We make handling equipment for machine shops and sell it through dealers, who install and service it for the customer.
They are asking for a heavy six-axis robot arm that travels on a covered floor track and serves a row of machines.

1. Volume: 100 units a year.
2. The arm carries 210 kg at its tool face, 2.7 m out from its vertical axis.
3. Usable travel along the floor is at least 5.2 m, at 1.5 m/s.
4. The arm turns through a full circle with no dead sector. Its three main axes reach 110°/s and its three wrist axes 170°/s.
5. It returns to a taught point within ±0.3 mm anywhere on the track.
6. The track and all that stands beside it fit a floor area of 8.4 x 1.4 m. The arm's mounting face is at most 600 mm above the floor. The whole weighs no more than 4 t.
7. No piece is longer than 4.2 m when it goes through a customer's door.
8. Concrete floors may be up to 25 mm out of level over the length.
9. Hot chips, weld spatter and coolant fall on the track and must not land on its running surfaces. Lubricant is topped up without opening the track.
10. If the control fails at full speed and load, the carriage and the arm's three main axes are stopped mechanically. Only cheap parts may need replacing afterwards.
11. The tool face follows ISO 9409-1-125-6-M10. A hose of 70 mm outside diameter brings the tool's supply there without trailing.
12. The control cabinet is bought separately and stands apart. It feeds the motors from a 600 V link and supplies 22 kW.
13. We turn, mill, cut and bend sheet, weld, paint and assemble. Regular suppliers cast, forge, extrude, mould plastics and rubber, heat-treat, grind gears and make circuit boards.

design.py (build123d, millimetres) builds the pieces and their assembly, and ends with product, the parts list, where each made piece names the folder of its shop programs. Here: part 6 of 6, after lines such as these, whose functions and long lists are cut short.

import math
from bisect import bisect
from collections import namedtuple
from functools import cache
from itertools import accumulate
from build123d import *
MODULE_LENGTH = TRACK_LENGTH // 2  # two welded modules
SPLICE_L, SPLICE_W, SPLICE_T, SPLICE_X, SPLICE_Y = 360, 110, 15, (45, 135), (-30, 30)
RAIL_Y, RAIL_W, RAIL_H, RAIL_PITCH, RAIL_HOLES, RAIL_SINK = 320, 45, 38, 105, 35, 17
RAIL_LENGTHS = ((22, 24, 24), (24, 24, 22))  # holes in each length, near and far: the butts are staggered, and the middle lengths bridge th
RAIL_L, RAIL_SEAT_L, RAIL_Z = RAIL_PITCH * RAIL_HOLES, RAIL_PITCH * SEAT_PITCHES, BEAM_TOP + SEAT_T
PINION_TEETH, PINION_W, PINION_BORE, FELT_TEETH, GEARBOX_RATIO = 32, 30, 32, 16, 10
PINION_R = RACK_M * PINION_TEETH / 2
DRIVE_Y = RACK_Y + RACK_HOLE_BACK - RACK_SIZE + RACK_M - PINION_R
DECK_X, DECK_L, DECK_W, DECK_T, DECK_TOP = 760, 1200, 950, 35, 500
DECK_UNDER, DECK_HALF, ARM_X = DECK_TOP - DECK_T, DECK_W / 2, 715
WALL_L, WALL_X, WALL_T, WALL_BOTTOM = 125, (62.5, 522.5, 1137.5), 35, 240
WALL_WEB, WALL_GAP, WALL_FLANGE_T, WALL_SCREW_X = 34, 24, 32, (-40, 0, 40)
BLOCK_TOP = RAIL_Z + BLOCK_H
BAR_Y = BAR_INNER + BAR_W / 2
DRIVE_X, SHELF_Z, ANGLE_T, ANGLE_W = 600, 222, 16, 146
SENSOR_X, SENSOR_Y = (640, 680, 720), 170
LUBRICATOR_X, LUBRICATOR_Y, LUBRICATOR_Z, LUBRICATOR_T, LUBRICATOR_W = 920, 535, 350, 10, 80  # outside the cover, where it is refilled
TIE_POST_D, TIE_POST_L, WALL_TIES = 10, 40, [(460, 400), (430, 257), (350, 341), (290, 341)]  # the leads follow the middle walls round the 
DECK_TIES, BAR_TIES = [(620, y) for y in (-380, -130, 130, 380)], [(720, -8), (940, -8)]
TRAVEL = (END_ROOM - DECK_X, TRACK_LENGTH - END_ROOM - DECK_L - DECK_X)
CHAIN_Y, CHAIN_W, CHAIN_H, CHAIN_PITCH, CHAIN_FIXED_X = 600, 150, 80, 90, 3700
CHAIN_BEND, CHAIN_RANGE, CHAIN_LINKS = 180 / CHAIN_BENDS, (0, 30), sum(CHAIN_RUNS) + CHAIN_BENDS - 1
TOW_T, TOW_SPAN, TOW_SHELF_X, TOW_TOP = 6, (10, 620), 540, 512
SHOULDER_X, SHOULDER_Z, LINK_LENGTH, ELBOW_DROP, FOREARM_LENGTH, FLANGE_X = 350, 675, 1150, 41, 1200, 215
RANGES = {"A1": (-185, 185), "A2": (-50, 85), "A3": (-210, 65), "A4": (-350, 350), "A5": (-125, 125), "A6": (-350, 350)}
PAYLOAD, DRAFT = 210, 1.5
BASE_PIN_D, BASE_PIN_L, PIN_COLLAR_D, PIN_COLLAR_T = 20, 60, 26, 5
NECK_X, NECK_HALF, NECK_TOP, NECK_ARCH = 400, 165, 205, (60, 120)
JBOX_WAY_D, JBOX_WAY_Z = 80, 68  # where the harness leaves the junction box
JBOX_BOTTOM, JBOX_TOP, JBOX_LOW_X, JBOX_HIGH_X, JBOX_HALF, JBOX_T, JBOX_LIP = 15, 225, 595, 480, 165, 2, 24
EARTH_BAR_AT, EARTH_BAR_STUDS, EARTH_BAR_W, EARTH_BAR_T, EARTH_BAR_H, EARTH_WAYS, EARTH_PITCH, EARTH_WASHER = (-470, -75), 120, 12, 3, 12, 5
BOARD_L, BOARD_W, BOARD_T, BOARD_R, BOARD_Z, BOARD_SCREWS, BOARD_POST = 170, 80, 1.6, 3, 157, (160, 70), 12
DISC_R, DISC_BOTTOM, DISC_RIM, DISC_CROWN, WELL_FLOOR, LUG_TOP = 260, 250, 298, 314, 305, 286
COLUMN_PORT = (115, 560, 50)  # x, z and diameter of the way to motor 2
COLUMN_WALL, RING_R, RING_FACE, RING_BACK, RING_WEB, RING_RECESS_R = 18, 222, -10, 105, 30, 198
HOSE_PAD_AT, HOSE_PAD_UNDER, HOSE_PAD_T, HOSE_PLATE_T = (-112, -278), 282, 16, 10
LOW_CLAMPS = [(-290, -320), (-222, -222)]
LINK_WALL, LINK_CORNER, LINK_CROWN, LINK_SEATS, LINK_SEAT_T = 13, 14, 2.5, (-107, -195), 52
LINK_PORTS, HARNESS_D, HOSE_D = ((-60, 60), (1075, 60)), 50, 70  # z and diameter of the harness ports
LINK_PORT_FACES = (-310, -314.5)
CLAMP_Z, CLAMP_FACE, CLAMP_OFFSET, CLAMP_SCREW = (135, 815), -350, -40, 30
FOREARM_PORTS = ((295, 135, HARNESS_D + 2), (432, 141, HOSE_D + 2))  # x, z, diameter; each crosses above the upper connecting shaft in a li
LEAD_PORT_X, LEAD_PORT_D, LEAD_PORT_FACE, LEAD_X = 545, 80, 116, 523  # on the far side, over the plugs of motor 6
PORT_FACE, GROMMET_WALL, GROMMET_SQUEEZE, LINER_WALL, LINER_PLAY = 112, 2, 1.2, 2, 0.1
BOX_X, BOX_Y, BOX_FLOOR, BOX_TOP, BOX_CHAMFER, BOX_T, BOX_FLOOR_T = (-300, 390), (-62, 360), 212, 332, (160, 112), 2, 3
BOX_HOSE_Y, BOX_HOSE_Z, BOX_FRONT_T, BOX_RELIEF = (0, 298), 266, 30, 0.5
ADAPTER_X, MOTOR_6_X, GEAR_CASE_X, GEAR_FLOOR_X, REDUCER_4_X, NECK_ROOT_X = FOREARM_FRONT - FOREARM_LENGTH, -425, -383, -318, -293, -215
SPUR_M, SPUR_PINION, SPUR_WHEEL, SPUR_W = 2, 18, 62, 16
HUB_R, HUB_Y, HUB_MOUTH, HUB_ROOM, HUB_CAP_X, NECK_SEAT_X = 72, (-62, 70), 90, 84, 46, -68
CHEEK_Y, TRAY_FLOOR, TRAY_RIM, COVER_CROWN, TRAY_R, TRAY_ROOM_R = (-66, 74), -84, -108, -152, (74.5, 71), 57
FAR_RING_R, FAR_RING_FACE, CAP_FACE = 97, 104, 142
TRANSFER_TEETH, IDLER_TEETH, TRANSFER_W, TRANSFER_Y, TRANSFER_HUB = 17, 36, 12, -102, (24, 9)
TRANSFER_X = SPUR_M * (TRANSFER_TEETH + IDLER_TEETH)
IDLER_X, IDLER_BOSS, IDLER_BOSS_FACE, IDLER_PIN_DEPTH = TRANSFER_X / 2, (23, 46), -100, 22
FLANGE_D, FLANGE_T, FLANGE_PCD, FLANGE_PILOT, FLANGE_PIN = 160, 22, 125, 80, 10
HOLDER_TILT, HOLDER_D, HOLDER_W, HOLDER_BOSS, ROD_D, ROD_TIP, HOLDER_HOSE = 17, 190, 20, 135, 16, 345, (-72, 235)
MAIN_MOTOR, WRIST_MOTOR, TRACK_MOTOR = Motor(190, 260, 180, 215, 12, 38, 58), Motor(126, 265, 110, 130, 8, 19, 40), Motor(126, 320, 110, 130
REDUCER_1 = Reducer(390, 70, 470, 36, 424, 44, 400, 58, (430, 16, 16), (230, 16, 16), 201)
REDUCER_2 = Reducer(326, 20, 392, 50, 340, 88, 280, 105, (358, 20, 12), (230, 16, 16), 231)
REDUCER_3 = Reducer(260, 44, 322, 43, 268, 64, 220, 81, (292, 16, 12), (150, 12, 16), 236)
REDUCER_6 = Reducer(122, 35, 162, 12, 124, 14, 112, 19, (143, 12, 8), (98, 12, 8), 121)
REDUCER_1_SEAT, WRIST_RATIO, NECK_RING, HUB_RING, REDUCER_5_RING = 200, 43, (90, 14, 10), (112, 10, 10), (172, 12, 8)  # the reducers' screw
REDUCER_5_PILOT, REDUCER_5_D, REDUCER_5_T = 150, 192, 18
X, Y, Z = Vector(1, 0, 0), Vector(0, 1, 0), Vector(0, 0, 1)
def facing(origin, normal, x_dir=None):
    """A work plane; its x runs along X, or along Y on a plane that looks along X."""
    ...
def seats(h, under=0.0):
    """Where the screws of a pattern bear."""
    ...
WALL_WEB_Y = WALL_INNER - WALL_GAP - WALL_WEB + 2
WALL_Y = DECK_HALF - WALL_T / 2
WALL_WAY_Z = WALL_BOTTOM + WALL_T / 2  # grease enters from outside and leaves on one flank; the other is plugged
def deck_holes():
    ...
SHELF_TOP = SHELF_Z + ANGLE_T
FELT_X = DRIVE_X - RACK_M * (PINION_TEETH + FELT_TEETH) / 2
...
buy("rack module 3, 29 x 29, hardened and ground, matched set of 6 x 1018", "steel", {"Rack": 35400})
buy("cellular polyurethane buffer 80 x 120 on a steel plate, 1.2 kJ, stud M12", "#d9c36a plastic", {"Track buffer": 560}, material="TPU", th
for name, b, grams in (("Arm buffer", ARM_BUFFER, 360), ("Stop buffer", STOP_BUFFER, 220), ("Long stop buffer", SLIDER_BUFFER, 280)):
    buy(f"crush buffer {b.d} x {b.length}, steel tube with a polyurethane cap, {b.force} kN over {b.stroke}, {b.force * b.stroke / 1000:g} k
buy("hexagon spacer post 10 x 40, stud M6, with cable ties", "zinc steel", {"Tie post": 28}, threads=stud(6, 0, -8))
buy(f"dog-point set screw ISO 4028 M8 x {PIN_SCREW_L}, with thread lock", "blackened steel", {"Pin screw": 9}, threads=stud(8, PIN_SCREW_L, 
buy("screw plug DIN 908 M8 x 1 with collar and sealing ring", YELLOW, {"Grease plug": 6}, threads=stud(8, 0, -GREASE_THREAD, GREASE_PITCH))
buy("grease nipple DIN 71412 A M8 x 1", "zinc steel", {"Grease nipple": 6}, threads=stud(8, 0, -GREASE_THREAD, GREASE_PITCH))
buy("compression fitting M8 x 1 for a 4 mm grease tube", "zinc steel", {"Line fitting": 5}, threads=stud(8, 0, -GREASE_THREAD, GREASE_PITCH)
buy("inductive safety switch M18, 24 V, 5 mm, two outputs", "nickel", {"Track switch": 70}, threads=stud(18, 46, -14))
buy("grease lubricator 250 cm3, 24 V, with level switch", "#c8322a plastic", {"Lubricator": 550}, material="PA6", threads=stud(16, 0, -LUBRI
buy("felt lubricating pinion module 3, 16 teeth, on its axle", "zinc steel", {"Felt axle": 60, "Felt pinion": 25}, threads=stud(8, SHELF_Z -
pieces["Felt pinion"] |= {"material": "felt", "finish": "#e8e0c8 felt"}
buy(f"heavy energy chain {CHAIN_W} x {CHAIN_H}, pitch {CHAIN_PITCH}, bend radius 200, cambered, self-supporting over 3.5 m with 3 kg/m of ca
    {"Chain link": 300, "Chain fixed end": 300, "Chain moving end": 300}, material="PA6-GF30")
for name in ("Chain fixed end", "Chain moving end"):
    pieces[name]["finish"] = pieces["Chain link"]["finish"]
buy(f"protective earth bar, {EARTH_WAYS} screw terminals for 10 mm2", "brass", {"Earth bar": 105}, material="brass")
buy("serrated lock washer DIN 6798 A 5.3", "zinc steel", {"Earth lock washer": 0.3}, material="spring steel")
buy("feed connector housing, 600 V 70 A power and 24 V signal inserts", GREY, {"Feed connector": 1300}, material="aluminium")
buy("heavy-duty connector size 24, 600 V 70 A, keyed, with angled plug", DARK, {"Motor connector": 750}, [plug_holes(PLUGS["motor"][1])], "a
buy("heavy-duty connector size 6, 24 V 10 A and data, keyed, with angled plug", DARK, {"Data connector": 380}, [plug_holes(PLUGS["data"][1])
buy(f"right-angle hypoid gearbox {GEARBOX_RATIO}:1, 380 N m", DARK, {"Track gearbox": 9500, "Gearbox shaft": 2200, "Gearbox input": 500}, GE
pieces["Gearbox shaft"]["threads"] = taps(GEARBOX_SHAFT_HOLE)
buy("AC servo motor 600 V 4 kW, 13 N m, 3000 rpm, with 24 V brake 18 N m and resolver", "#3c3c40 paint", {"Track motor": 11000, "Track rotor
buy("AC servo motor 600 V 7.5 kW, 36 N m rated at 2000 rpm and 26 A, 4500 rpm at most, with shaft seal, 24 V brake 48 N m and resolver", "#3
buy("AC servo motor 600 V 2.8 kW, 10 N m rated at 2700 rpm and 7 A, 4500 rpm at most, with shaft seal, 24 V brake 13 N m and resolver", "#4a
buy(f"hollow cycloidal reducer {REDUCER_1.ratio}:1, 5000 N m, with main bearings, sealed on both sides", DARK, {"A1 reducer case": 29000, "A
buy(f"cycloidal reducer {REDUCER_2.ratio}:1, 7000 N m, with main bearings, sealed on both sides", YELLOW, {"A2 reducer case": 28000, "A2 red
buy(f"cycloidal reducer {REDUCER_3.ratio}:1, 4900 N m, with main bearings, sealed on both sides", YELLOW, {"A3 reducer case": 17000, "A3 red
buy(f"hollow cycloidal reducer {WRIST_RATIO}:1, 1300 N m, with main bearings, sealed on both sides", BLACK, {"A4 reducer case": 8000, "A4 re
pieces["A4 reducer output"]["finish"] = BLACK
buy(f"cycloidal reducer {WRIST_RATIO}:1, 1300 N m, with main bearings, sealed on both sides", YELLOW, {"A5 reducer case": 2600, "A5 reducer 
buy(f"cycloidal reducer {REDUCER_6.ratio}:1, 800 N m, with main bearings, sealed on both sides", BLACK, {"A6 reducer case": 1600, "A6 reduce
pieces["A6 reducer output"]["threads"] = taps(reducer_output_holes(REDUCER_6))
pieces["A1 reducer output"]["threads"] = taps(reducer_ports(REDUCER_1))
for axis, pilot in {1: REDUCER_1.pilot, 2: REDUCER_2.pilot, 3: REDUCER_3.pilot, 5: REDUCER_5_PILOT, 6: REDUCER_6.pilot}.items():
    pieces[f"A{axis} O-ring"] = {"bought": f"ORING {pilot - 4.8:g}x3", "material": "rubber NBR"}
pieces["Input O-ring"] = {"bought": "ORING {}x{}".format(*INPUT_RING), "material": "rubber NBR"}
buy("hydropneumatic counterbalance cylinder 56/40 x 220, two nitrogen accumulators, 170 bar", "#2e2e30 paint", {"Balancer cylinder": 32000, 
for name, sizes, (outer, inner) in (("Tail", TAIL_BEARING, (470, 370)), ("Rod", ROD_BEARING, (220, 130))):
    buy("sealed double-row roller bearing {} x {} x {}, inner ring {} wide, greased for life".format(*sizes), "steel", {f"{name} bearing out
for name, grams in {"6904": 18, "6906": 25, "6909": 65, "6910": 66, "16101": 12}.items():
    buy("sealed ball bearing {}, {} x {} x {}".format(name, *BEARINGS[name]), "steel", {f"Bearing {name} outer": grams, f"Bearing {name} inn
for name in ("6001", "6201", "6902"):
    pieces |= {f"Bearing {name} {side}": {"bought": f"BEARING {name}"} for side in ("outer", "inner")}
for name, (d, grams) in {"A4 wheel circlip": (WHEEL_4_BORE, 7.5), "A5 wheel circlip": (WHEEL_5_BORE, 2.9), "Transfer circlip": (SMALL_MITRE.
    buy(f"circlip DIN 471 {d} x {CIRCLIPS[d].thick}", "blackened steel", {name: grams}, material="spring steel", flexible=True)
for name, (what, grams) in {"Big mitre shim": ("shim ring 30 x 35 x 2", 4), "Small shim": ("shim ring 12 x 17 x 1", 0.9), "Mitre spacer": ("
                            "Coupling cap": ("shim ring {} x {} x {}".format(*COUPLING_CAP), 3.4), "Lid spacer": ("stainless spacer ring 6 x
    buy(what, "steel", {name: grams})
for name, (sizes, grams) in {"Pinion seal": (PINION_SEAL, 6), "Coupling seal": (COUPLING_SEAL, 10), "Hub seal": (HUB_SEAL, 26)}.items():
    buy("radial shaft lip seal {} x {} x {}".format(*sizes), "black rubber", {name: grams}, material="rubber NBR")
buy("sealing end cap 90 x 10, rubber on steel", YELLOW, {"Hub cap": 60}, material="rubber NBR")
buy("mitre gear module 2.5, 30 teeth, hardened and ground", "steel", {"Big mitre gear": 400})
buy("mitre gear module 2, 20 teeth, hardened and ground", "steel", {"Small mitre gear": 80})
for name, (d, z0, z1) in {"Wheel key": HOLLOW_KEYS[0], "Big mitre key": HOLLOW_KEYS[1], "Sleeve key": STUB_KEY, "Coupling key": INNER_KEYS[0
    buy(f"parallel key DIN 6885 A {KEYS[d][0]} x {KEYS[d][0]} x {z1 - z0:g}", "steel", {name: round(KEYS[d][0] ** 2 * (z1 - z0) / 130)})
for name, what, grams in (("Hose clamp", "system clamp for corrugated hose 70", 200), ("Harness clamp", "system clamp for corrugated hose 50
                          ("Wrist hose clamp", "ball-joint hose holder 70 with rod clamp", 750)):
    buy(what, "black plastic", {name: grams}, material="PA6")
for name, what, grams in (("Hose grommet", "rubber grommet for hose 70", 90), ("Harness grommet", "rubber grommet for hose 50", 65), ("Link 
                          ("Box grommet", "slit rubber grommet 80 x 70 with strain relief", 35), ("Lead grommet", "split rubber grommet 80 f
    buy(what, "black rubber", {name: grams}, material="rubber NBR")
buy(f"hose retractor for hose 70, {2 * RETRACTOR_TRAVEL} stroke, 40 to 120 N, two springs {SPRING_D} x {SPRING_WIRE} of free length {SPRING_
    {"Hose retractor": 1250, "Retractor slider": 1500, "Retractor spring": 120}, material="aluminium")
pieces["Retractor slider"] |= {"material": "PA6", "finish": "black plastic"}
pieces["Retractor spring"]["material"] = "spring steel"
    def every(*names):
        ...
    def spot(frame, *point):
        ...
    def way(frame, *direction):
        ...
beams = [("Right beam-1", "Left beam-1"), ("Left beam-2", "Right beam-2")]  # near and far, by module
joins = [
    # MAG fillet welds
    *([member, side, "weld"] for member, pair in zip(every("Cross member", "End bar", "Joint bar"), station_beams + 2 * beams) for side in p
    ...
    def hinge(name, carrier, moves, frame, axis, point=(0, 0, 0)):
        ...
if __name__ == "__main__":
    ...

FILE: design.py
    joints = [
        {"name": "track", "type": "slide", "on": "frame", "moves": "carriage", "at": spot(CARRIAGE, ARM_X, 0, BLOCK_TOP), "axis": [1, 0, 0], "range": list(TRAVEL)},
        hinge("A1", "carriage", "column", REDUCER_AT[1], Z), hinge("A2", "column", "link arm", REDUCER_AT[2], -Z), hinge("A3", "link arm", "forearm", REDUCER_AT[3], -Z),
        hinge("A4", "forearm", "wrist", WRIST, X, (NECK_ROOT_X - 40, 0, 0)), hinge("A5", "wrist", "swing", WRIST, Y), hinge("A6", "swing", "flange", REDUCER_AT[6], Z),
        *(hinge(ROTOR_BODIES[k], MOTOR_BODIES[k], ROTOR_BODIES[k], MOTOR_AT[k], Z) for k in MOTORS),
        hinge("track pinion", "carriage", "track pinion", GEARBOX_AT, Z), hinge("felt pinion", "carriage", "felt pinion", FELT_AT, Z),
        hinge("input 4", "forearm", "input 4", WRIST, X, (REDUCER_4_X, 0, 0)), hinge("hollow shaft", "wrist", "hollow shaft", WRIST, X, (NECK_SEAT_X, 0, 0)),
        hinge("input 5", "wrist", "input 5", WRIST, Y, (0, FAR_RING_FACE, 0)), hinge("input 6", "swing", "input 6", REDUCER_AT[6], Z),
        hinge("cross 1", "swing", "cross 1", WRIST, Y, (0, CHEEK_Y[0], 0)), hinge("cross 2", "swing", "cross 2", WRIST, Y, (TRANSFER_X, CHEEK_Y[0], 0)),
        hinge("idler", "swing", "idler", WRIST, Y, (IDLER_X, TRANSFER_Y - IDLER_BEARING[2] / 2, 0)),
        {"name": "stop pin", "type": "slide", "on": "carriage", "moves": "stop pin", "at": spot(STOP_PIN_AT, 0, 0, 8), "axis": way(ARM, *Y), "range": [-STOP_SLIDE, STOP_SLIDE]},
        {"name": "retractor", "type": "slide", "on": "forearm", "moves": "retractor", "at": spot(FOREARM, LOOP_X, LOOP_Y, RETRACTOR_ROD_Z), "axis": way(FOREARM, *X), "range": [0, RETRACTOR_TRAVEL]},
        hinge("balancer", "column", "balancer", BALANCER, Z),
        {"name": "balancer rod", "type": "slide", "on": "balancer", "moves": "balancer rod", "at": spot(BALANCER, GLAND_X, 0, 0), "axis": way(BALANCER, *X), "range": [0, 200]},
        *({**hinge(link, carrier, link, place, Y), "range": [limit - bend for limit in CHAIN_RANGE], "limp": True} for link, carrier, place, bend in zip(CHAIN_BODIES, ["frame", *CHAIN_BODIES], CHAIN, chain_bends())),
    ]

    def geared(follows, drive, ratio, *between, **more):
        return {"follows": follows, "drive": drive, "ratio": ratio, "between": list(between), **more}

    SPUR_RATIO = SPUR_WHEEL / SPUR_PINION
    # The wrist is coupled: rotor 5 turns with A4 as well, and rotor 6 with A4 and A5. Each couple names the main drive only
    couples = [
        geared("track pinion", "track", math.degrees(1 / PINION_R), "Track pinion-1", "Rack-1"),
        geared("felt pinion", "track pinion", -PINION_TEETH / FELT_TEETH, "Felt pinion-1", "Track pinion-1"),
        geared("track rotor", "track pinion", GEARBOX_RATIO, "Gearbox input-1", "Gearbox shaft-1", unit=True),
        geared("rotor 1", "A1", REDUCER_1.ratio, "A1 input gear-1", "A1 reducer output-1", unit=True),
        geared("rotor 2", "A2", -REDUCER_2.ratio, "A2 input gear-1", "A2 reducer output-1", unit=True),
        geared("rotor 3", "A3", REDUCER_3.ratio, "A3 input gear-1", "A3 reducer output-1", unit=True),
        geared("input 4", "A4", -WRIST_RATIO, "A4 reducer input-1", "A4 reducer output-1", unit=True),
        geared("rotor 4", "input 4", -SPUR_RATIO, "A4 pinion shaft-1", "A4 wheel-1"),
        geared("input 5", "A5", WRIST_RATIO, "A5 reducer input-1", "A5 reducer case-1", unit=True),
        geared("hollow shaft", "input 5", 1, "Big mitre gear-1", "Big mitre gear-2"),
        geared("rotor 5", "hollow shaft", -SPUR_RATIO, "A5 pinion shaft-1", "A5 wheel-1"),
        geared("input 6", "A6", REDUCER_6.ratio, "A6 reducer input-1", "A6 reducer output-1", unit=True),
        geared("cross 2", "input 6", 1, "Small mitre gear-3", "Small mitre gear-4"),
        geared("idler", "cross 2", -TRANSFER_TEETH / IDLER_TEETH, "Idler gear-1", "Transfer gear-2"),
        geared("cross 1", "idler", -IDLER_TEETH / TRANSFER_TEETH, "Transfer gear-1", "Idler gear-1"),
        geared("rotor 6", "cross 1", -1, "Small mitre gear-1", "Small mitre gear-2"),
    ]

    def drive(joint, motor, k, rated, peak, speed, **more):
        return {"joint": joint, "by": [f"{motor} motor-{k}", f"{motor} rotor-{k}"], "rated": rated, "peak": peak, "speed": speed, "brake": True, **more}

    # At full reach the balancer takes 4800 N m off A2's drive.
    drives = [drive("track", "Track", 1, 2500, 7000, 1500), drive("A1", "Main", 1, 5000, 12500, 120), drive("A2", "Main", 2, 7000, 17500, 115), drive("A3", "Main", 3, 4900, 12000, 110),
              drive("A4", "Wrist", 1, 1200, 2600, 180), drive("A5", "Wrist", 2, 1200, 2600, 170, **{"with": "A4"}), drive("A6", "Wrist", 3, 800, 1600, 220, **{"with": "A5"})]  # motor 6 turns with A4 too

    # ============================================================ order of assembly
    ABOVE, BELOW, NEAR, FAR, BEFORE, BEYOND = [0, 0, 1], [0, 0, -1], [0, -1, 0], [0, 1, 0], [-1, 0, 0], [1, 0, 0]
    FRONT, REAR, LEFT, RIGHT = NEAR, FAR, BEYOND, BEFORE  # as the arm stands

    def step(what, side=None, travel=60, **more):
        """what: names of pieces (all their copies), single copies or @groups."""
        copies = [c for name in ([what] if isinstance(what, str) else what) for c in (every(name) if name in COPIES else [name])]
        return {"put": copies, **({"from": side, "travel": travel} if side else {}), **more}

    def fit(name, travel=None, ranks=None, axis=Z):
        """Screws and the like, each along its own axis."""
        sides = {}
        for k, place in enumerate(COPIES[name], 1):
            if ranks is None or k in ranks:
                sides.setdefault(tuple(v + 0.0 for v in way(place, *axis)), []).append(f"{name}-{k}")
        return [step(copies, list(side), travel or int(SCREWS[name].split("x")[-1]) + 25) for side, copies in sides.items()]

    def group(name, *steps):
        return {"group": name, "steps": list(steps)}

    def motor(kind, k, side, travel):
        return step([f"{kind} {part}-{k}" for part in ("motor", "rotor", "brake", "resolver")], side, travel)

    def bearing(name, k, side, travel=40):
        return step([f"Bearing {name} {ring}-{k}" for ring in ("outer", "inner")], side, travel)

    def module(k):
        near, far = beams[k - 1]
        members = [*(f"Cross member-{n}" for n in range(5 * k - 4, 5 * k + 1)), f"Joint bar-{k}"]
        return group(f"module {k}", step(near), step(members, FAR, 50), step(far, FAR, 50), step(f"End bar-{k}", (BEFORE, BEYOND)[k - 1], 30),
                     *(step(seat, ABOVE, 120) for seat, carrier, _ in joins if " seat-" in seat and carrier in (near, far)), step([post for post, carrier, _ in joins if " post-" in post and carrier in members], ABOVE, 120))

    def cartridge(k):
        """The transfer gear is pressed on while the shaft's inner end is bare and stands on the anvil."""
        return group(f"cartridge {k}", step(f"Bearing cartridge-{k}"), bearing("6001", 2 * k - 1, LEFT), step(f"Cross shaft-{k}", RIGHT, 110), bearing("6001", 2 * k, RIGHT),
                     step(f"Small shim-{k + 1}", RIGHT, 40), *fit("Small key", 12, (2 * k + 1,), X), step(f"Transfer gear-{k}", RIGHT, 30),
                     step(f"Mitre spacer-{k}", LEFT, 40), *fit("Small key", 12, (2 * k,), X), step(f"Small mitre gear-{k + 1}", LEFT, 30))

    def pinion(k):
        return group(f"pinion {k}", step(f"A{k + 3} pinion shaft"), bearing("6904", k, REAR, 100), bearing("6902", k, FRONT, 20))

    def rails(first):
        """The first length of each rail with its screws, or the two that follow."""
        lengths = ["Short guide rail-1", "Guide rail-3"], ["Guide rail-1", "Guide rail-4"], ["Guide rail-2", "Short guide rail-2"]
        butts = [MODULE_LENGTH - RAIL_L + RAIL_PITCH * run[0] for run in RAIL_LENGTHS]
        ranks = [k for k, at in enumerate(COPIES["Rail screw"], 1) if (at.position.X < butts[at.position.Y > 0]) == first]
        return [*(step(pair, ABOVE) for pair in (lengths[:1] if first else lengths[1:])), *fit("Rail screw", ranks=ranks)]

    def connecting_shaft(k):
        return group(f"connecting shaft {k}", step(f"Shaft tube-{k}"), step(f"Shaft stub-{2 * k - 1}", REAR, 40), step(f"Shaft stub-{2 * k}", FRONT, 40), *fit("Sleeve key", 9, (2 * k - 1, 2 * k), X),
                     step(f"Coupling sleeve-{2 * k - 1}", REAR, 40), step(f"Coupling sleeve-{2 * k}", FRONT, 40))

    order = [
        step("Floor plate"), *fit("Hold-down stud with thread lock", 30), step("Levelling pad", ABOVE, 30),
        module(1), module(2),
        group("frame", step("@module 1"), step("@module 2", BEYOND, 100), *fit("Joint screw"), step("Splice plate", BELOW), *fit("Splice screw"), *fit("Foot bracket", 40, axis=-Y), *fit("Foot screw"),
              step("Lock nut", ABOVE, 40), *fit("Levelling screw"), step("Switch cam", FAR, 40), *fit("Cam screw"), *fit("Earth screw", ranks=range(1, 5))),
        step("@frame", ABOVE, 100), *fit("Hold-down washer", 45), *fit("Hold-down nut", 45),
        *fit("Floor anchor", 60), *fit("Joint dowel", 70),  # the floor is drilled through the plates once the frame lies in line on them
        *rails(True), step("Guide block", BEYOND, 1900), *rails(False),
        step("Rack", ABOVE, 220), *fit("Rack screw"),
        group("drive", step("Drive bracket"), step(["Track gearbox", "Gearbox shaft", "Gearbox input"], ABOVE, 150), *fit("Gearbox screw"), step("Track pinion", BELOW), step("Pinion washer", BELOW, 20), *fit("Pinion screw"),
              step(["Felt axle", "Felt pinion"], BELOW), motor("Track", 1, BEYOND, 220), *fit("Track motor screw"),
              step("Drive shim", FAR, 20), step("Carrier bar-2", FAR, 40), *fit("Drive bracket screw"), *fit("Drive dowel", 60), *fit("Track buffer", 30, (2, 4)), *fit("Tie post", 20, (9, 10))),
        group("switches", step("Switch bracket"), step("Track switch", ABOVE, 120), step("Carrier bar-1", NEAR, 40), *fit("Switch bracket screw"), *fit("Track buffer", 30, (1, 3))),
        group("far side", step("@drive"), step(every("Carriage wall")[3:], ABOVE, 100), *fit("Bar screw", ranks=range(7, 13)), *fit("Tie post", 20, range(5, 9))),
        group("near side", step("@switches"), step(every("Carriage wall")[:3], ABOVE, 100), *fit("Bar screw", ranks=range(1, 7)), *fit("Tie post", 20, range(1, 5))),
        step("@far side", ABOVE, 250), step("@near side", ABOVE, 250), *fit("Block screw"),
        *fit("Grease nipple", 20), *fit("Line fitting", 20), *fit("Grease plug", 20, range(15, 21)),  # the blocks' grease tubes are fitted before the cover
        step(["Cover bearer", "Joint bearer"], ABOVE, 100), *fit("Bearer screw"), step("Track cover-1", ABOVE, 200), step("Track cover-2", ABOVE, 200), *fit("Cover screw"), *fit("End plate", 30, axis=-X), *fit("End plate screw"),
        group("deck", step("Deck"), step(["Locating pin", "Diamond pin"], ABOVE), step(["Short guard", "Long guard"], BELOW, 30), *fit("Guard screw"), *fit("Earth screw", ranks=(5,)), *fit("Tie post", 20, range(11, 15))),
        step("@deck", ABOVE, 250), *fit("Deck screw"), step("Tow bracket", FAR, 40), *fit("Tow screw with thread lock"),
        step("Lubricator bracket", FAR, 40), *fit("Lubricator screw"), *fit("Lubricator", 30),
        group("trough", step("Trough sleeper"), step("Chain trough", ABOVE, 30)), step("@trough", FAR, 100), *fit("Sleeper anchor", 50),
        *(step(link, in_place="threaded") for link in every("Chain fixed end", "Chain link", "Chain moving end")),  # the chain comes in one length and is laid in
        *fit("Chain screw"), *fit("Chain tow screw"), step("Feed connector", ABOVE, 100), *fit("Feed screw"),

        group("column", step("Column"), step("Cable tube", BELOW, 80), *fit("Earth screw", ranks=(6,)), step("Hose plate", BELOW, 40), *fit("Hose plate screw with thread lock"), step(["Column dowel", "Input O-ring"], BELOW, 40),
              step(["A1 reducer case", "A1 reducer output", "A1 input gear"], BELOW, 180), *fit("A1 output screw"), step("A1 O-ring", BELOW, 80), *fit("Grease plug", 30, (3, 4))),
        group("junction box", step("Junction box"), *fit("Board standoff", 20, axis=-Z), *fit("Lid nut", 8), *fit("Earth stud", 20, (1, 2), -Z), step("Junction side-1", RIGHT, 20), step("Junction side-2", LEFT, 20),
              *(step(copies, path=[[0, 0, 50], [0, 200, 0]]) for copies in ("Earth bar", every("Earth lock washer")[:2], every("Earth nut")[:2])),
              step("Box grommet", REAR, 200), step(["Motor connector", "Data connector"], BELOW, 30), *fit("Connector screw")),
        group("base", step("Base"), group("stop pin", step("Stop pin"), *fit("Long stop buffer", 25)), step("@stop pin", ABOVE, 60), step("Stop keeper", ABOVE, 50), *fit("Keeper screw"), step("@column", ABOVE, 150), *fit("A1 case screw"), step("@junction box", REAR, 30), *fit("Junction box screw", 220),
              step("Resolver board", path=[[0, 15, 0], [0, 0, -40], [0, 200, 0]]), *fit("Board screw", 200)),
        step("@base", ABOVE, 120), step("Base washer", ABOVE, 30), *fit("Base bolt"),
        group("lid", step("Junction lid"), *fit("Earth stud", 20, (3,), -Z), *fit("Earth lock washer", 20, (3,)), *fit("Earth nut", 20, (3,)), *fit("Lid gasket", 20, axis=-Z), *fit("Lid spacer", 20, axis=-Z)),
        step("@lid", way(ARM, *JBOX_BACK.z_dir), 200), *fit("Lid screw"),
        motor("Main", 1, ABOVE, 450), *fit("Main motor screw", ranks=range(1, 5)),
        step(["Hose clamp", "Harness clamp"], ABOVE, 30), *fit("Low clamp screw"),
        group("link arm", step("Link arm"), step(["A2 reducer case", "A2 reducer output", "A2 input gear"], LEFT), *fit("A2 output screw"), step("A2 O-ring", LEFT), *fit("Earth screw", 90, (7,)), step("Link grommet", RIGHT, 30),
              *fit("Grease plug", 12, (5, 6)), *fit("Arm buffer", 30), *fit("Stop buffer", 25)),
        step("@link arm", RIGHT, 120), *fit("A2 case screw"), motor("Main", 2, LEFT, 150), *fit("Main motor screw", ranks=range(5, 9)),
        group("balancer", step(["Balancer cylinder", "Balancer rod"]), step(["Rod bearing outer", "Rod bearing inner"], RIGHT, 80)),
        group("tail pin", step("Tail pin"), step(["Tail bearing outer", "Tail bearing inner"], LEFT, 140)),  # pressed on the bench, with the pin's head on the anvil
        step("@balancer", path=[[0, 0, 40], [0, 70, 70], [-200, 0, 0]]), step("@tail pin", RIGHT, 140), step("Crank pin", RIGHT, 140), *fit("Pin screw", 50),
        step("Link clamp", RIGHT, 30), *fit("Link clamp screw"),
        group("forearm", step("Forearm"), group("reducer 3", step(["A3 reducer case", "A3 reducer output", "A3 input gear"]), step("A3 O-ring", LEFT, 300), *fit("Grease plug", 30, (7, 8))),
              step("@reducer 3", RIGHT, 260), *fit("A3 case screw"), step(["Harness liner", "Hose liner"], RIGHT, 240),
              *fit("Harness grommet", 40), *fit("Hose grommet", 40), *fit("Earth screw", ranks=(8,))),
        step("@forearm", LEFT, 60), *fit("A3 output screw", 360), motor("Main", 3, LEFT, 100), *fit("Main motor screw", ranks=range(9, 13)),
        pinion(1), pinion(2),
        group("adapter", step("Wrist adapter"), step("Wrist dowel-1", REAR, 20), step("Wrist dowel-2", FRONT, 20), step(["Pinion seal", "Coupling seal"], FRONT), step(["@pinion 1", "@pinion 2"], FRONT, 100),
              *fit("Sleeve key", 9, (5, 6), X), motor("Wrist", 3, REAR, 80), *fit("Wrist motor screw", ranks=range(9, 13))),
        step("@adapter", FRONT, 260), *fit("Adapter screw"), *fit("Lead grommet", 30),  # motor 6 is plugged in through its port
        connecting_shaft(1), connecting_shaft(2), step(["@connecting shaft 1", "@connecting shaft 2"], REAR, 1000),
        motor("Wrist", 1, REAR, 60), motor("Wrist", 2, REAR, 60), *fit("Wrist motor screw", ranks=range(1, 9)),
        group("hollow shaft", step("Hollow shaft"), bearing("6906", 1, REAR, 170), bearing("6906", 2, FRONT, 50), step("Big mitre shim", FRONT, 40), *fit("Big mitre key", 12, axis=X), *fit("Wheel key", 12, axis=X)),
        group("wrist", step("Wrist body"), *fit("Grease plug", 30, (9, 10)), step("@hollow shaft", REAR, 200), step("Big mitre gear-1", FRONT, 160),
              step(["A4 reducer case", "A4 reducer output", "A4 reducer input"], REAR, 160), *fit("A4 output screw"),
              group("gear case", step("Gear case"), *fit("Grease plug", 30, (1, 2))), step("@gear case", REAR, 100),
              step("A4 wheel", REAR, 80), step("A4 wheel circlip", REAR, 60), step("A5 wheel", REAR, 60), step("A5 wheel circlip", REAR, 60), bearing("6910", 1, REAR, 20),
              group("inner shaft", step("Inner shaft"), step("Coupling cap", REAR, 40), *fit("Coupling key", 9, axis=X), step("Motor coupling", REAR, 40)),
              step("@inner shaft", REAR, 400), bearing("16101", 1, FRONT, 130), step("Small shim-1", FRONT, 120), *fit("Small key", 5, (1,), X), step("Small mitre gear-1", FRONT, 120),
              step("Hub cap", FRONT, 40), bearing("6909", 1, RIGHT), step("Hub seal", RIGHT, 20)),
        step("@wrist", FRONT, 100), *fit("A4 case screw"),  # with the brakes released, teeth and key turn into place; all else slides
        group("swing frame", step("Swing frame"), step("Idler pin", RIGHT, 40), *fit("Grease plug", 30, range(11, 15))), step("@swing frame", FRONT, 200),
        group("reducer 5", step(["A5 reducer carrier", "A5 reducer case", "A5 reducer input"]), step("Big mitre gear-2", RIGHT, 40), step("A5 O-ring", RIGHT, 90)), step("@reducer 5", LEFT, 100),
        *fit("A5 carrier screw"), step("Reducer cap", LEFT, 30), *fit("A5 case screw"),
        cartridge(1), cartridge(2), step("@cartridge 1", RIGHT, 110), step("@cartridge 2", RIGHT, 110), *fit("Cartridge screw"),
        group("idler", step("Idler gear"), bearing("6201", 1, LEFT, 20)), step("@idler", RIGHT, 30), step("Small shim-4", RIGHT, 20),
        step("Transfer circlip", RIGHT, 20), step("Side cover", RIGHT, 30), *fit("Side cover screw"),
        group("reducer 6", step(["A6 reducer case", "A6 reducer output", "A6 reducer input"]), step("Small mitre gear-4", REAR, 30), step("A6 O-ring", REAR, 60)), step("@reducer 6", FRONT, 80), *fit("A6 case screw with thread lock"),
        step("Tool flange", FRONT, 30), *fit("Flange screw"),
        group("holder", step("Holder ring"), *fit("Holder rod", 60), *fit("Rod screw with thread lock"), step("Wrist hose clamp", way(HOLDER, *Y), 160)), step("@holder", FRONT, 40), *fit("Holder screw"),
        step("Box bracket", LEFT, 30), *fit("Box bracket screw"),
        group("hose box", step("Box floor"), *fit("Hood nut", 8), *fit("Retractor nut", 8), step("Box front", ABOVE, 50), *fit("Box front screw")),
        step("@hose box", ABOVE, 30), *fit("Box floor screw"), step(["Hose retractor", "Retractor slider", "Retractor spring"], ABOVE, 130), *fit("Retractor screw"), step("Box hood", ABOVE, 140), *fit("Hood screw"),
    ]

    # ============================================================ cables
    def via(body, frame, *points):
        """(x, y, z, direction) in a link's frame."""
        return [[body, spot(frame, *p[:3]), way(frame, *p[3])] for p in points]

    def cable(d, *runs, finish="black rubber"):
        return {"d": d, "finish": finish, "through": [p for run in runs for p in run]}

    def beside(run, shift):
        """A run moved across its direction, without twist, so that cables lie side by side."""
        moved, last = [], Vector(run[0][2])
        for body, at, heading in run:
            if (turn_about := last.cross(Vector(heading))).length > 1e-4:
                shift = shift.rotate(Axis((0, 0, 0), turn_about), last.get_angle(Vector(heading)))
            moved.append([body, [round(v, 3) for v in Vector(at) + shift], heading])
            last = Vector(heading)
        return moved

    def socket_of(k, signal, side):
        """The end of a cable in the angled plug on a motor; side +1 if it comes from the motor's rear."""
        m, (y, d) = MOTORS[k], MOTOR_SOCKETS[signal]
        return via(MOTOR_BODIES[k], MOTOR_AT[k], (m.size / 2 + 9, y, SOCKET_Z - m.length - side * d / 2, Z * side))

    def through_chain(y):
        return [*via("frame", FEED, (-FEED_L, y, CHAIN_TIE_Z, -X)), *(p for link, at in zip(CHAIN_BODIES, CHAIN) for p in via(link, at, (CHAIN_PITCH / 2, y, 0, X))),
                *via("carriage", CHAIN_MOVING, (CHAIN_END_L, y, CHAIN_TIE_Z - CHAIN_H / 2, X))]

    def under_guard(y, x):
        return via("carriage", CARRIAGE, (TOW_SPAN[1] + 45, CHAIN_Y + y, 385, -Z), (x, DECK_HALF + 15, WALL_BOTTOM - 14, -Y))

    def into_plug(name, heading, beside_by=0):
        y, _, width = PLUGS[name]
        return via("carriage", ARM, (PLUG_X - width / 2 + 1, y + beside_by, JBOX_BOTTOM - 50, heading))

    def out_of_plug(name, y):
        return via("carriage", ARM, (PLUG_X, PLUGS[name][0] + y, JBOX_BOTTOM + 10, Z))

    def along_wall(side, x, d):
        """Tied under the post below the skirt, and on the two above the rail."""
        (y0, z0), *upper = WALL_TIES[1:]
        off = TIE_POST_D / 2 + 1 + d / 2
        return via("carriage", CARRIAGE, (x, side * y0, z0 - off - 2, (0, -side, 0.5)), (x, side * WALL_Y_MID, 300, Z), *((x, side * y, z + off, -Y * side) for y, z in upper))

    def to_track_motor(x, d, signal):
        beside_posts = [(px, BAR_Y + py + TIE_POST_D / 2 + 1 + d / 2, 355 - 15 * signal, X) for px, py in BAR_TIES]
        return [*along_wall(1, x, d), *via("carriage", CARRIAGE, *beside_posts, (1030 + 20 * signal, 185, 345, (0.5, -1, -0.2)), (1045 + 20 * signal, 110, 300 + 25 * signal, -Y)), *socket_of(0, signal, 1)]

    def over_cover(x, sensor_x):
        """Up the far wall, along the posts under the deck, and down the near wall."""
        outside, above, tied = WALL_TIES[0][0] - 9, DECK_UNDER - 20, WALL_TIES[0][1]
        return [*via("carriage", CARRIAGE, (x, outside, 270, Z), (x, outside, tied, Z), (x, 400, above, -Y), (x, -400, above, -Y), (x, -outside, tied, -Z), (x, -outside - 12, 275, -Z)), *along_wall(-1, x, 5),
                *via("carriage", CARRIAGE, (sensor_x, -215, 350, Y), (sensor_x, -SENSOR_Y, SHELF_Z + 60, -Z))]

    TIED_X, WALL_Y_MID = WALL_X[1] + WALL_L / 2, WALL_WEB_Y + WALL_WEB / 2
    LOW_Z, HOSE_Y = HOSE_PAD_UNDER + CLAMP_RISE, CLAMP_FACE - CLAMP_RISE
    (HARNESS_X, HARNESS_Z, _), (CROSSING_X, CROSSING_Z, _) = FOREARM_PORTS
    # Each loop over a joint is longer than the joint's whole range asks at a bend radius of 150: the tool hose 950 and 1060 for 875, the harness 870 for 835 and 740 for 670.
    tool_hose = [
        *via("column", ARM, (-400, 20, 395, (-1, -0.1, 0)), (-570, -160, 365, -Y), (*LOW_CLAMPS[0], LOW_Z, X), (-70, -435, 425, (0.55, -0.85, 0.6)), (170, -560, 560, (0.95, 0.2, 0.4))),
        *via("link arm", LINK, (-55, -460, -10, (0.25, 0.65, 0.7)), (CLAMP_OFFSET, HOSE_Y, CLAMP_Z[0], Z), (CLAMP_OFFSET, HOSE_Y, CLAMP_Z[1], Z), (-30, -465, 980, (0.15, -0.55, 0.85))),
        *via("forearm", FOREARM, (155, -550, 140, (0.95, 0.25, 0.45)), (360, -355, 160, (0.35, 0.8, -0.1)), (CROSSING_X, -PORT_FACE - 26, CROSSING_Z, Y), (CROSSING_X, PORT_FACE + 26, CROSSING_Z, Y),
             (490, 300, 195, (0, 0.3, 1)), (BOX_X[1], BOX_HOSE_Y[1], BOX_HOSE_Z, -X)),
        *via("retractor", FOREARM, (LOOP_X, BOX_HOSE_Y[1], BOX_HOSE_Z, -X), (LOOP_X - LOOP_R, LOOP_Y, BOX_HOSE_Z, -Y), (LOOP_X, BOX_HOSE_Y[0], BOX_HOSE_Z, X)),
        *via("forearm", FOREARM, (BOX_X[1], BOX_HOSE_Y[0], BOX_HOSE_Z, X)),
        *via("flange", HOLDER, (*HOLDER_HOSE, -125, Z), (*HOLDER_HOSE, 16, Z))]
    lower_hose = [*via("column", ARM, (-370, -52, 390, (-1, -0.5, 0)), (-420, -145, 360, (0.1, -1, -0.2)), (*LOW_CLAMPS[1], LOW_Z, X), (-175, -225, 333, (0.9, -0.15, 0)), (215, -510, 515, (0.85, 0.1, 0.55))),
                  *via("link arm", LINK, (-25, -430, -85, (0.45, 0.85, 0.35)), (0, LINK_PORT_FACES[0] - 4, LINK_PORTS[0][0], Y), (0, -290, LINK_PORTS[0][0], Y))]
    upper_hose = [*via("link arm", LINK, (0, -305, LINK_PORTS[1][0], -Y), (40, -455, 1130, (0.45, -0.55, 0.55))),
                  *via("forearm", FOREARM, (150, -485, 130, (0.8, 0.3, 0.7)), (260, -375, 190, (0.45, 0.9, 0)), (HARNESS_X, -PORT_FACE - 26, HARNESS_Z, Y), (HARNESS_X, -80, HARNESS_Z, Y))]
    through_axis_1 = [*via("carriage", ARM, (-20 - NECK_X, 0, JBOX_WAY_Z, X), (10 - NECK_X, 0, JBOX_WAY_Z, X), (-110, 0, 45, X), (0, 0, 150, Z)), *via("column", ARM, (0, 0, WELL_FLOOR + 16, Z))]
    up_the_arm = [*through_axis_1, *via("column", ARM, (-130, 105, 425, (-1, 0.2, 0)), (-285, 45, 400, (-1, -0.9, -0.1))), *lower_hose,
                  *via("link arm", LINK, (0, -215, 20, Z), (0, -255, 600, Z), (0, -264, 950, Z)), *upper_hose]
    # Where each motor's power and resolver cables lie in the bundle
    BUNDLE = {1: ((-19, 19), (-29, 5)), 2: ((13, -24), (0, -30)), 3: ((0, 0), (5.3, 9.2)), 4: ((13, 0), (8.8, 15.2)), 5: ((-6.5, 11.3), (-11, 0)), 6: ((-6.5, -11.3), (5.5, -9.5))}

    def motor_cable(k, signal):
        across, up = BUNDLE[k][signal]
        shift = Vector(across, 0, up)
        start = via("carriage", BOARD, (*RESOLVER_PLUGS[k - 1], BOARD_T, Z), (RESOLVER_PLUGS[k - 1][0] * 0.7, 62, 45, Y)) if signal else out_of_plug("motor", 16 * k - 56)
        if k == 1:
            run = beside(through_axis_1, shift)
        elif k == 2:
            run = beside([*through_axis_1, *via("column", ARM, (50, 15, 410, (1, 0.2, 0.8)), (COLUMN_PORT[0], 45, 500, (0, 0.4, 1)), (COLUMN_PORT[0], 130, COLUMN_PORT[1], Y))], shift)[:-1]
            run += via("column", ARM, (COLUMN_PORT[0], 130, COLUMN_PORT[1] + 16 * signal - 6, Y), (170, 290, 640 + 40 * signal, (1, 0.2, 0.3)))
        elif k == 6:
            run = beside([*up_the_arm, *via("forearm", FOREARM, (HARNESS_X, PORT_FACE + 26, HARNESS_Z, Y), (350, 215, 80, (1, 0.2, -1)))], shift)
            run += via("forearm", FOREARM, *((LEAD_X, y, MOTOR_SOCKETS[signal][0], -Y) for y in (LEAD_PORT_FACE + 20, LEAD_PORT_FACE - 12)))
        else:
            on_out = {3: (190, 225, -10, (-0.7, -0.1, -0.7)), 4: (200, 225, 172, -X), 5: (200, 225, 172, -X)}[k]
            run = beside([*up_the_arm, *via("forearm", FOREARM, (HARNESS_X, PORT_FACE + 26, HARNESS_Z, Y), on_out, (-130, 190, 172, (-1, -0.3, -0.1)) if k > 3 else (95, 232, -125, (-1, 0.2, -0.2)))], shift)
        return cable(7 if signal else 14 if k in MAIN else 11, start, run, socket_of(k, signal, 1 if k in (2, 6) else -1), finish="black rubber" if signal else "#3a3a3e rubber")

    def earth(*runs):
        return cable(6, *runs, finish="#7fa832 plastic")

    def lug(body, k, heading):
        """The end of an earth wire under its screw, where the paint is masked."""
        return [[body, spot(EARTH_AT[body][k], 0, 0, 4), list(heading)]]

    def terminal(k, side):
        return via("carriage", EARTH_BAR, (*EARTH_TERMINALS[k], EARTH_BAR_H, Z * side))

    def from_bar(k):
        return [*terminal(k, 1), *via("carriage", EARTH_BAR, (12, EARTH_TERMINALS[k][1] + 25, 95 - 12 * k, (0.5, 1, 0)))]

    # The robot works in a fenced cell. The controller stands in a cabinet of its own, with the fuses; its lines end at the feed connector in the middle of the track.
    # 600 V link, from 3 x 400 V: one servo drive a motor. Track 8 A rated, 24 A peak, 4 x 2.5 mm2; A1 to A3 26 A, 64 A peak, 4 x 6 mm2;
    #   A4 to A6 7 A, 20 A peak, 4 x 1.5 mm2. The arm's motors are wound for 1.4 N m/A, so they ask 385 V of the link's 424 at top speed.
    #   In the chain A1 to A3 share one cable and A4 to A6 another; they part behind the motor connector.
    # 24 V 8 A for the seven spring brakes: an output on each drive, and a pair of cores in each motor's cable.
    # 24 V 2 A for the resolver board, the switches and the lubricator. The board excites and reads the arm's six resolvers and winding sensors,
    #   and reports by RS-485 in the data cable; the track's resolver goes straight to its drive.
    # The two overtravel switches have two outputs each, and lie in the two-channel stop circuit with the pendant's and the cell's stop buttons: it brakes all axes, cuts
    #   the drives' torque and drops the brakes. The third switch is the track's reference.
    # Earth, 10 mm2, one wire to a terminal: from the feed to both frame modules and to the deck, whose bare face carries the base; from the motor connector to the bar
    #   in the junction box, and from that to the lid, the column, the link arm and the forearm. Each motor has an earth core.
    # The tool's lead ends at the hose holder, for the user to connect. With that hose on, A4 to A6 are programmed within its slack; the ranges are the bare arm's
    cables = [
        cable(HOSE_D, tool_hose, finish=HOSE), cable(HARNESS_D, lower_hose, finish=HOSE), cable(HARNESS_D, upper_hose, finish=HOSE),
        *(motor_cable(k, signal) for k in BUNDLE for signal in (0, 1)),
        cable(12, out_of_plug("data", -12), beside(through_axis_1, Vector(27, 0, 8)), via("column", ARM, (-130, 140, 440, (-1, 0.2, 0)), (-290, 85, 425, (-1, -0.6, -0.3))), tool_hose),  # to the tool
        cable(7, out_of_plug("data", 8), via("carriage", ARM, (-490, 85, 150, (0.4, -0.3, 1))), via("carriage", BOARD, (*BUS_PLUG, BOARD_T, -Z))),
        cable(26, through_chain(13), into_plug("motor", (1, 0.9, 0.2), -14)), cable(18, through_chain(37), into_plug("motor", (1, 0.9, 0.2), 28)),
        cable(12, through_chain(54), into_plug("data", X)),
        cable(16, through_chain(-10), under_guard(-10, TIED_X + 30), to_track_motor(TIED_X + 30, 16, 0)),
        cable(8, through_chain(-23), under_guard(-23, TIED_X + 17), to_track_motor(TIED_X + 17, 8, 1)),
        *(cable(5, through_chain(6 * k - 43), under_guard(6 * k - 43, TIED_X + 14 + 6 * k), over_cover(TIED_X + 14 + 6 * k, x)) for k, x in enumerate(SENSOR_X)),
        cable(5, through_chain(-49), via("carriage", CARRIAGE, (680, LUBRICATOR_Y + 10, 405, X), (LUBRICATOR_X - 31, LUBRICATOR_Y, LUBRICATOR_Z + 55, X))),
        cable(4, via("carriage", CARRIAGE, (LUBRICATOR_X, LUBRICATOR_Y, LUBRICATOR_Z - LUBRICATOR_T, -Z), (800, 520, 270, (-1, -0.1, -0.2)), (TIED_X + 8, DECK_HALF + 5, WALL_BOTTOM - 12, -Y)), along_wall(1, TIED_X + 8, 4),
              via("carriage", CARRIAGE, (TIED_X + 8, 230, 345, -Y), (570, 210, 342, -X), (540, 210, 342, -X), (FELT_X - 8, 185, 335, -Y), (FELT_X, DRIVE_Y, 280, -Z), (FELT_X, DRIVE_Y, SHELF_TOP, -Z)), finish="clear"),  # grease, into the felt pinion's hollow axle
        *(cable(4, via("carriage", wall, (side * (WALL_L / 2 + 3), WALL_Y, WALL_WAY_Z, X * side), (side * 95, 425, 262, -Y), (side * 80, RAIL_Y + 43, 296, -Y)), finish="clear")
          for wall, side in GREASE_LINES),  # grease, under the skirts to the guide blocks
        earth(via("frame", FEED, (-50, -60, 64, Z), (-55, -100, 105, -Y), (-70, -200, 63, -Y)), lug("frame", 1, -Y)),
        earth(via("frame", FEED, (-72, -60, 64, Z), (-90, -105, 105, (-0.4, -1, 0)), (-300, -195, 66, -X), (-540, -225, 63, (-0.5, -1, 0))), lug("frame", 2, -Y)),
        earth(lug("frame", 0, X), via("frame", SPLICES[0], (-SPLICE_L / 2, 0, -10, X), (SPLICE_L / 2, 0, -10, X)), lug("frame", 3, X)),
        earth(through_chain(-56), via("carriage", CARRIAGE, (TOW_SPAN[1] + 14, 508, 450, (0.3, -1, 0.3))), lug("carriage", 0, Z)),
        earth(out_of_plug("motor", -50), via("carriage", ARM, (-503, -77, 65, (1, -0.5, 0))), terminal(1, -1)),
        earth(terminal(0, 1), via("carriage", ARM, (-465, -125, 75, Z)), via("carriage", EARTH_STUDS[2], (0, 0, 12, -Z))),
        earth(from_bar(2), beside(through_axis_1, Vector(-2, 0, 29)), via("column", ARM, (-15, -45, 365, -Y)), lug("column", 0, -Z)),
        earth(from_bar(3), beside(up_the_arm[:-len(upper_hose)], Vector(-17, 0, -6.5)), lug("link arm", 0, Z)),
        earth(from_bar(4), beside([*up_the_arm, *via("forearm", FOREARM, (HARNESS_X, PORT_FACE + 26, HARNESS_Z, Y), (200, 225, 172, -X))], Vector(12, 0, -12)), lug("forearm", 0, Y)),
    ]

    def travel(links, start, end):
        moves = []
        for k, rolled in enumerate(links, 1):
            arm = {axis: start[axis] + (end[axis] - start[axis]) * k / len(links) for axis in end}
            chain = {link: bend - drawn for link, bend, drawn in zip(CHAIN_BODIES[:-1], chain_bends(rolled), chain_bends())}
            moves.append({"move": {"track": 2 * CHAIN_PITCH * rolled, **arm, **chain}, "seconds": 0.2 if k in (1, len(links)) else 0.12, "steady": True})
        return moves

    def pose(*values):
        return dict(zip([*RANGES, "retractor"], values))

    ROLLED, HOME, LIFTED, ARRIVED, LEFT_IT = 17, pose(0, 0, 0, 0, 0, 0, 0), pose(-30, 5, -15, 0, 60, 0, 107), pose(30, 5, -15, 45, 45, -45, 58), pose(30, 10, -20, 0, 60, 60, 72)
    show = [{"move": pose(-30, 45, -15, 0, 60, 0, 107), "seconds": 0.9}, {"move": LIFTED, "seconds": 0.6}, *travel(range(1, ROLLED + 1), LIFTED, ARRIVED),
            {"move": pose(30, 48, -30, 0, 72, 60, 80), "seconds": 0.9}, {"move": LEFT_IT, "seconds": 0.6}, *travel(range(ROLLED - 1, -1, -1), LEFT_IT, HOME)]

    def stops(joint, ends, *meeting):
        return [{"joint": joint, "at": at, "between": pair} for at, pair in zip(ends, meeting)]

    def held(datums, pins, *more):
        """Pin holes are H7, within 0.1 of their places."""
        return {"general": "ISO 2768-mK", "datums": datums, "features": [*more, *({"at": spot(at, 0, 0, -4), "size": "H7", "position": 0.1} for at in seats(pins))]}

    def pilot(mouth, d):
        """A bore of H7; mouth looks out of the metal."""
        return {"at": spot(mouth.location, d / 2, 0, -3), "size": "H7"}

    def piloted(mouth, d, seat, *more):
        """A housing's datums are the face of its main seat, at the diameter seat, and the pilot in it."""
        return {"general": "ISO 2768-mK", "datums": [spot(mouth.location, seat / 2, 0, 0), pilot(mouth, d)["at"]], "features": [pilot(mouth, d), *(pilot(*bore) for bore in more)]}

    recess = [FLANGE_PILOT / 2, 0, FLANGE_X - 4]
    housings = {
        "Column": piloted(facing((SHOULDER_X, RING_FACE, SHOULDER_Z), -Y), REDUCER_2.pilot, REDUCER_2.flange - 6, (facing((0, 0, DISC_BOTTOM), -Z), REDUCER_1.output),
                          (COLUMN_HOLES["motor 1"].plane, MAIN_MOTOR.pilot), (COLUMN_HOLES["motor 2"].plane, MAIN_MOTOR.pilot)),
        "Link arm": piloted(LINK_ENDS[0].offset(LINK_SEATS[0]), REDUCER_2.output, REDUCER_2.output + 20, (LINK_ENDS[1].offset(LINK_SEATS[1]), REDUCER_3.output)),
        "Forearm": piloted(FOREARM_HOLES["reducer 3"].plane, REDUCER_3.pilot, REDUCER_3.flange - 6, (FOREARM_HOLES["motor 3"].plane, MAIN_MOTOR.pilot)),
        "Swing frame": piloted(SWING_HOLES["reducer 5"].plane, REDUCER_5_PILOT, REDUCER_5_D - 6, (SWING_HOLES["reducer 6"].plane, REDUCER_6.pilot)),
    }
    housings["Column"]["features"] += held([], COLUMN_HOLES["dowel"])["features"]
    product = {
        "name": "Six-axis industrial robot arm on a covered linear floor track",
        "yearly": 100,
        "pieces": pieces,
        "bodies": BODIES,
        "joins": joins,
        "joints": joints,
        "stops": [*stops("track", TRAVEL, ["Track buffer-1", "End bar-1"], ["Track buffer-4", "End bar-2"]),
                  *stops("stop pin", (-STOP_SLIDE, STOP_SLIDE), ["Long stop buffer-1", "Base-1"], ["Long stop buffer-2", "Base-1"]),
                  *stops("A2", RANGES["A2"], ["Arm buffer-1", "Column-1"], ["Arm buffer-2", "Column-1"]), *stops("A3", RANGES["A3"], ["Forearm-1", "Stop buffer-1"], ["Forearm-1", "Stop buffer-2"]),
                  *stops("retractor", (0, RETRACTOR_TRAVEL), *2 * [["Retractor slider-1", "Hose retractor-1"]])],
        "springs": [{"copy": copy, "from": ["retractor", spot(at, 0, 0, 0)], "to": ["forearm", spot(at, 0, 0, SPRING_X[1] - SPRING_X[0])]} for copy, at in zip(every("Retractor spring"), COPIES["Retractor spring"])],
        "followers": [{"joint": "stop pin", "between": ["Stop pin-1", "Column-1"], "pushed": True}],
        "loops": [{"between": ["balancer rod", "link arm"], "at": spot(ROD_EYE, 0, 0, 0), "axis": way(ROD_EYE, *Z)},
                  {"between": ["carriage", CHAIN_BODIES[-1]], "at": spot(CHAIN_MOVING, 0, 0, 0), "axis": [0, 1, 0], "type": "slot", "along": [1, 0, 0]}],
        "couples": couples,
        "drives": drives,
        "tools": [{"on": "Tool flange-1", "at": spot(WRIST, FLANGE_X, 0, 0), "payload_kg": PAYLOAD}],
        "cables": cables,
        "order": order,
        "show": show,
        "stands": False,
        "mounted": every("Floor plate", "Floor anchor", "Trough sleeper", "Sleeper anchor"),
        "tolerances": {"Tool flange": held([[0, 5 - FLANGE_D / 2, FLANGE_X], recess], FLANGE_HOLES["pin"], {"at": recess, "size": "H7"}),
                       "Base": held([[BASE_PINS[0][0], BASE_PINS[0][1] + BASE_PIN_D, 0]], BASE_HOLES["pins"], pilot(Plane.XY.offset(REDUCER_1_SEAT), REDUCER_1.pilot)),
                       "Deck": held([[ARM_X, 0, DECK_TOP]], deck_holes()["pins"]), **housings, "together": [["Joint bar", "Joint bar"], ["Drive bracket", "Carrier bar"]]},
        "spec": {"grams": 3400000, "volts": 600, "watts": 22000, "mates": [["Tool flange-1", f"PCD {FLANGE_PCD}"]],
                 "loads": [{"on": "Tool flange-1", "newtons": round(PAYLOAD * 9.81), "way": BELOW, "at": spot(WRIST, FLANGE_X, 0, 0)}]},
    }
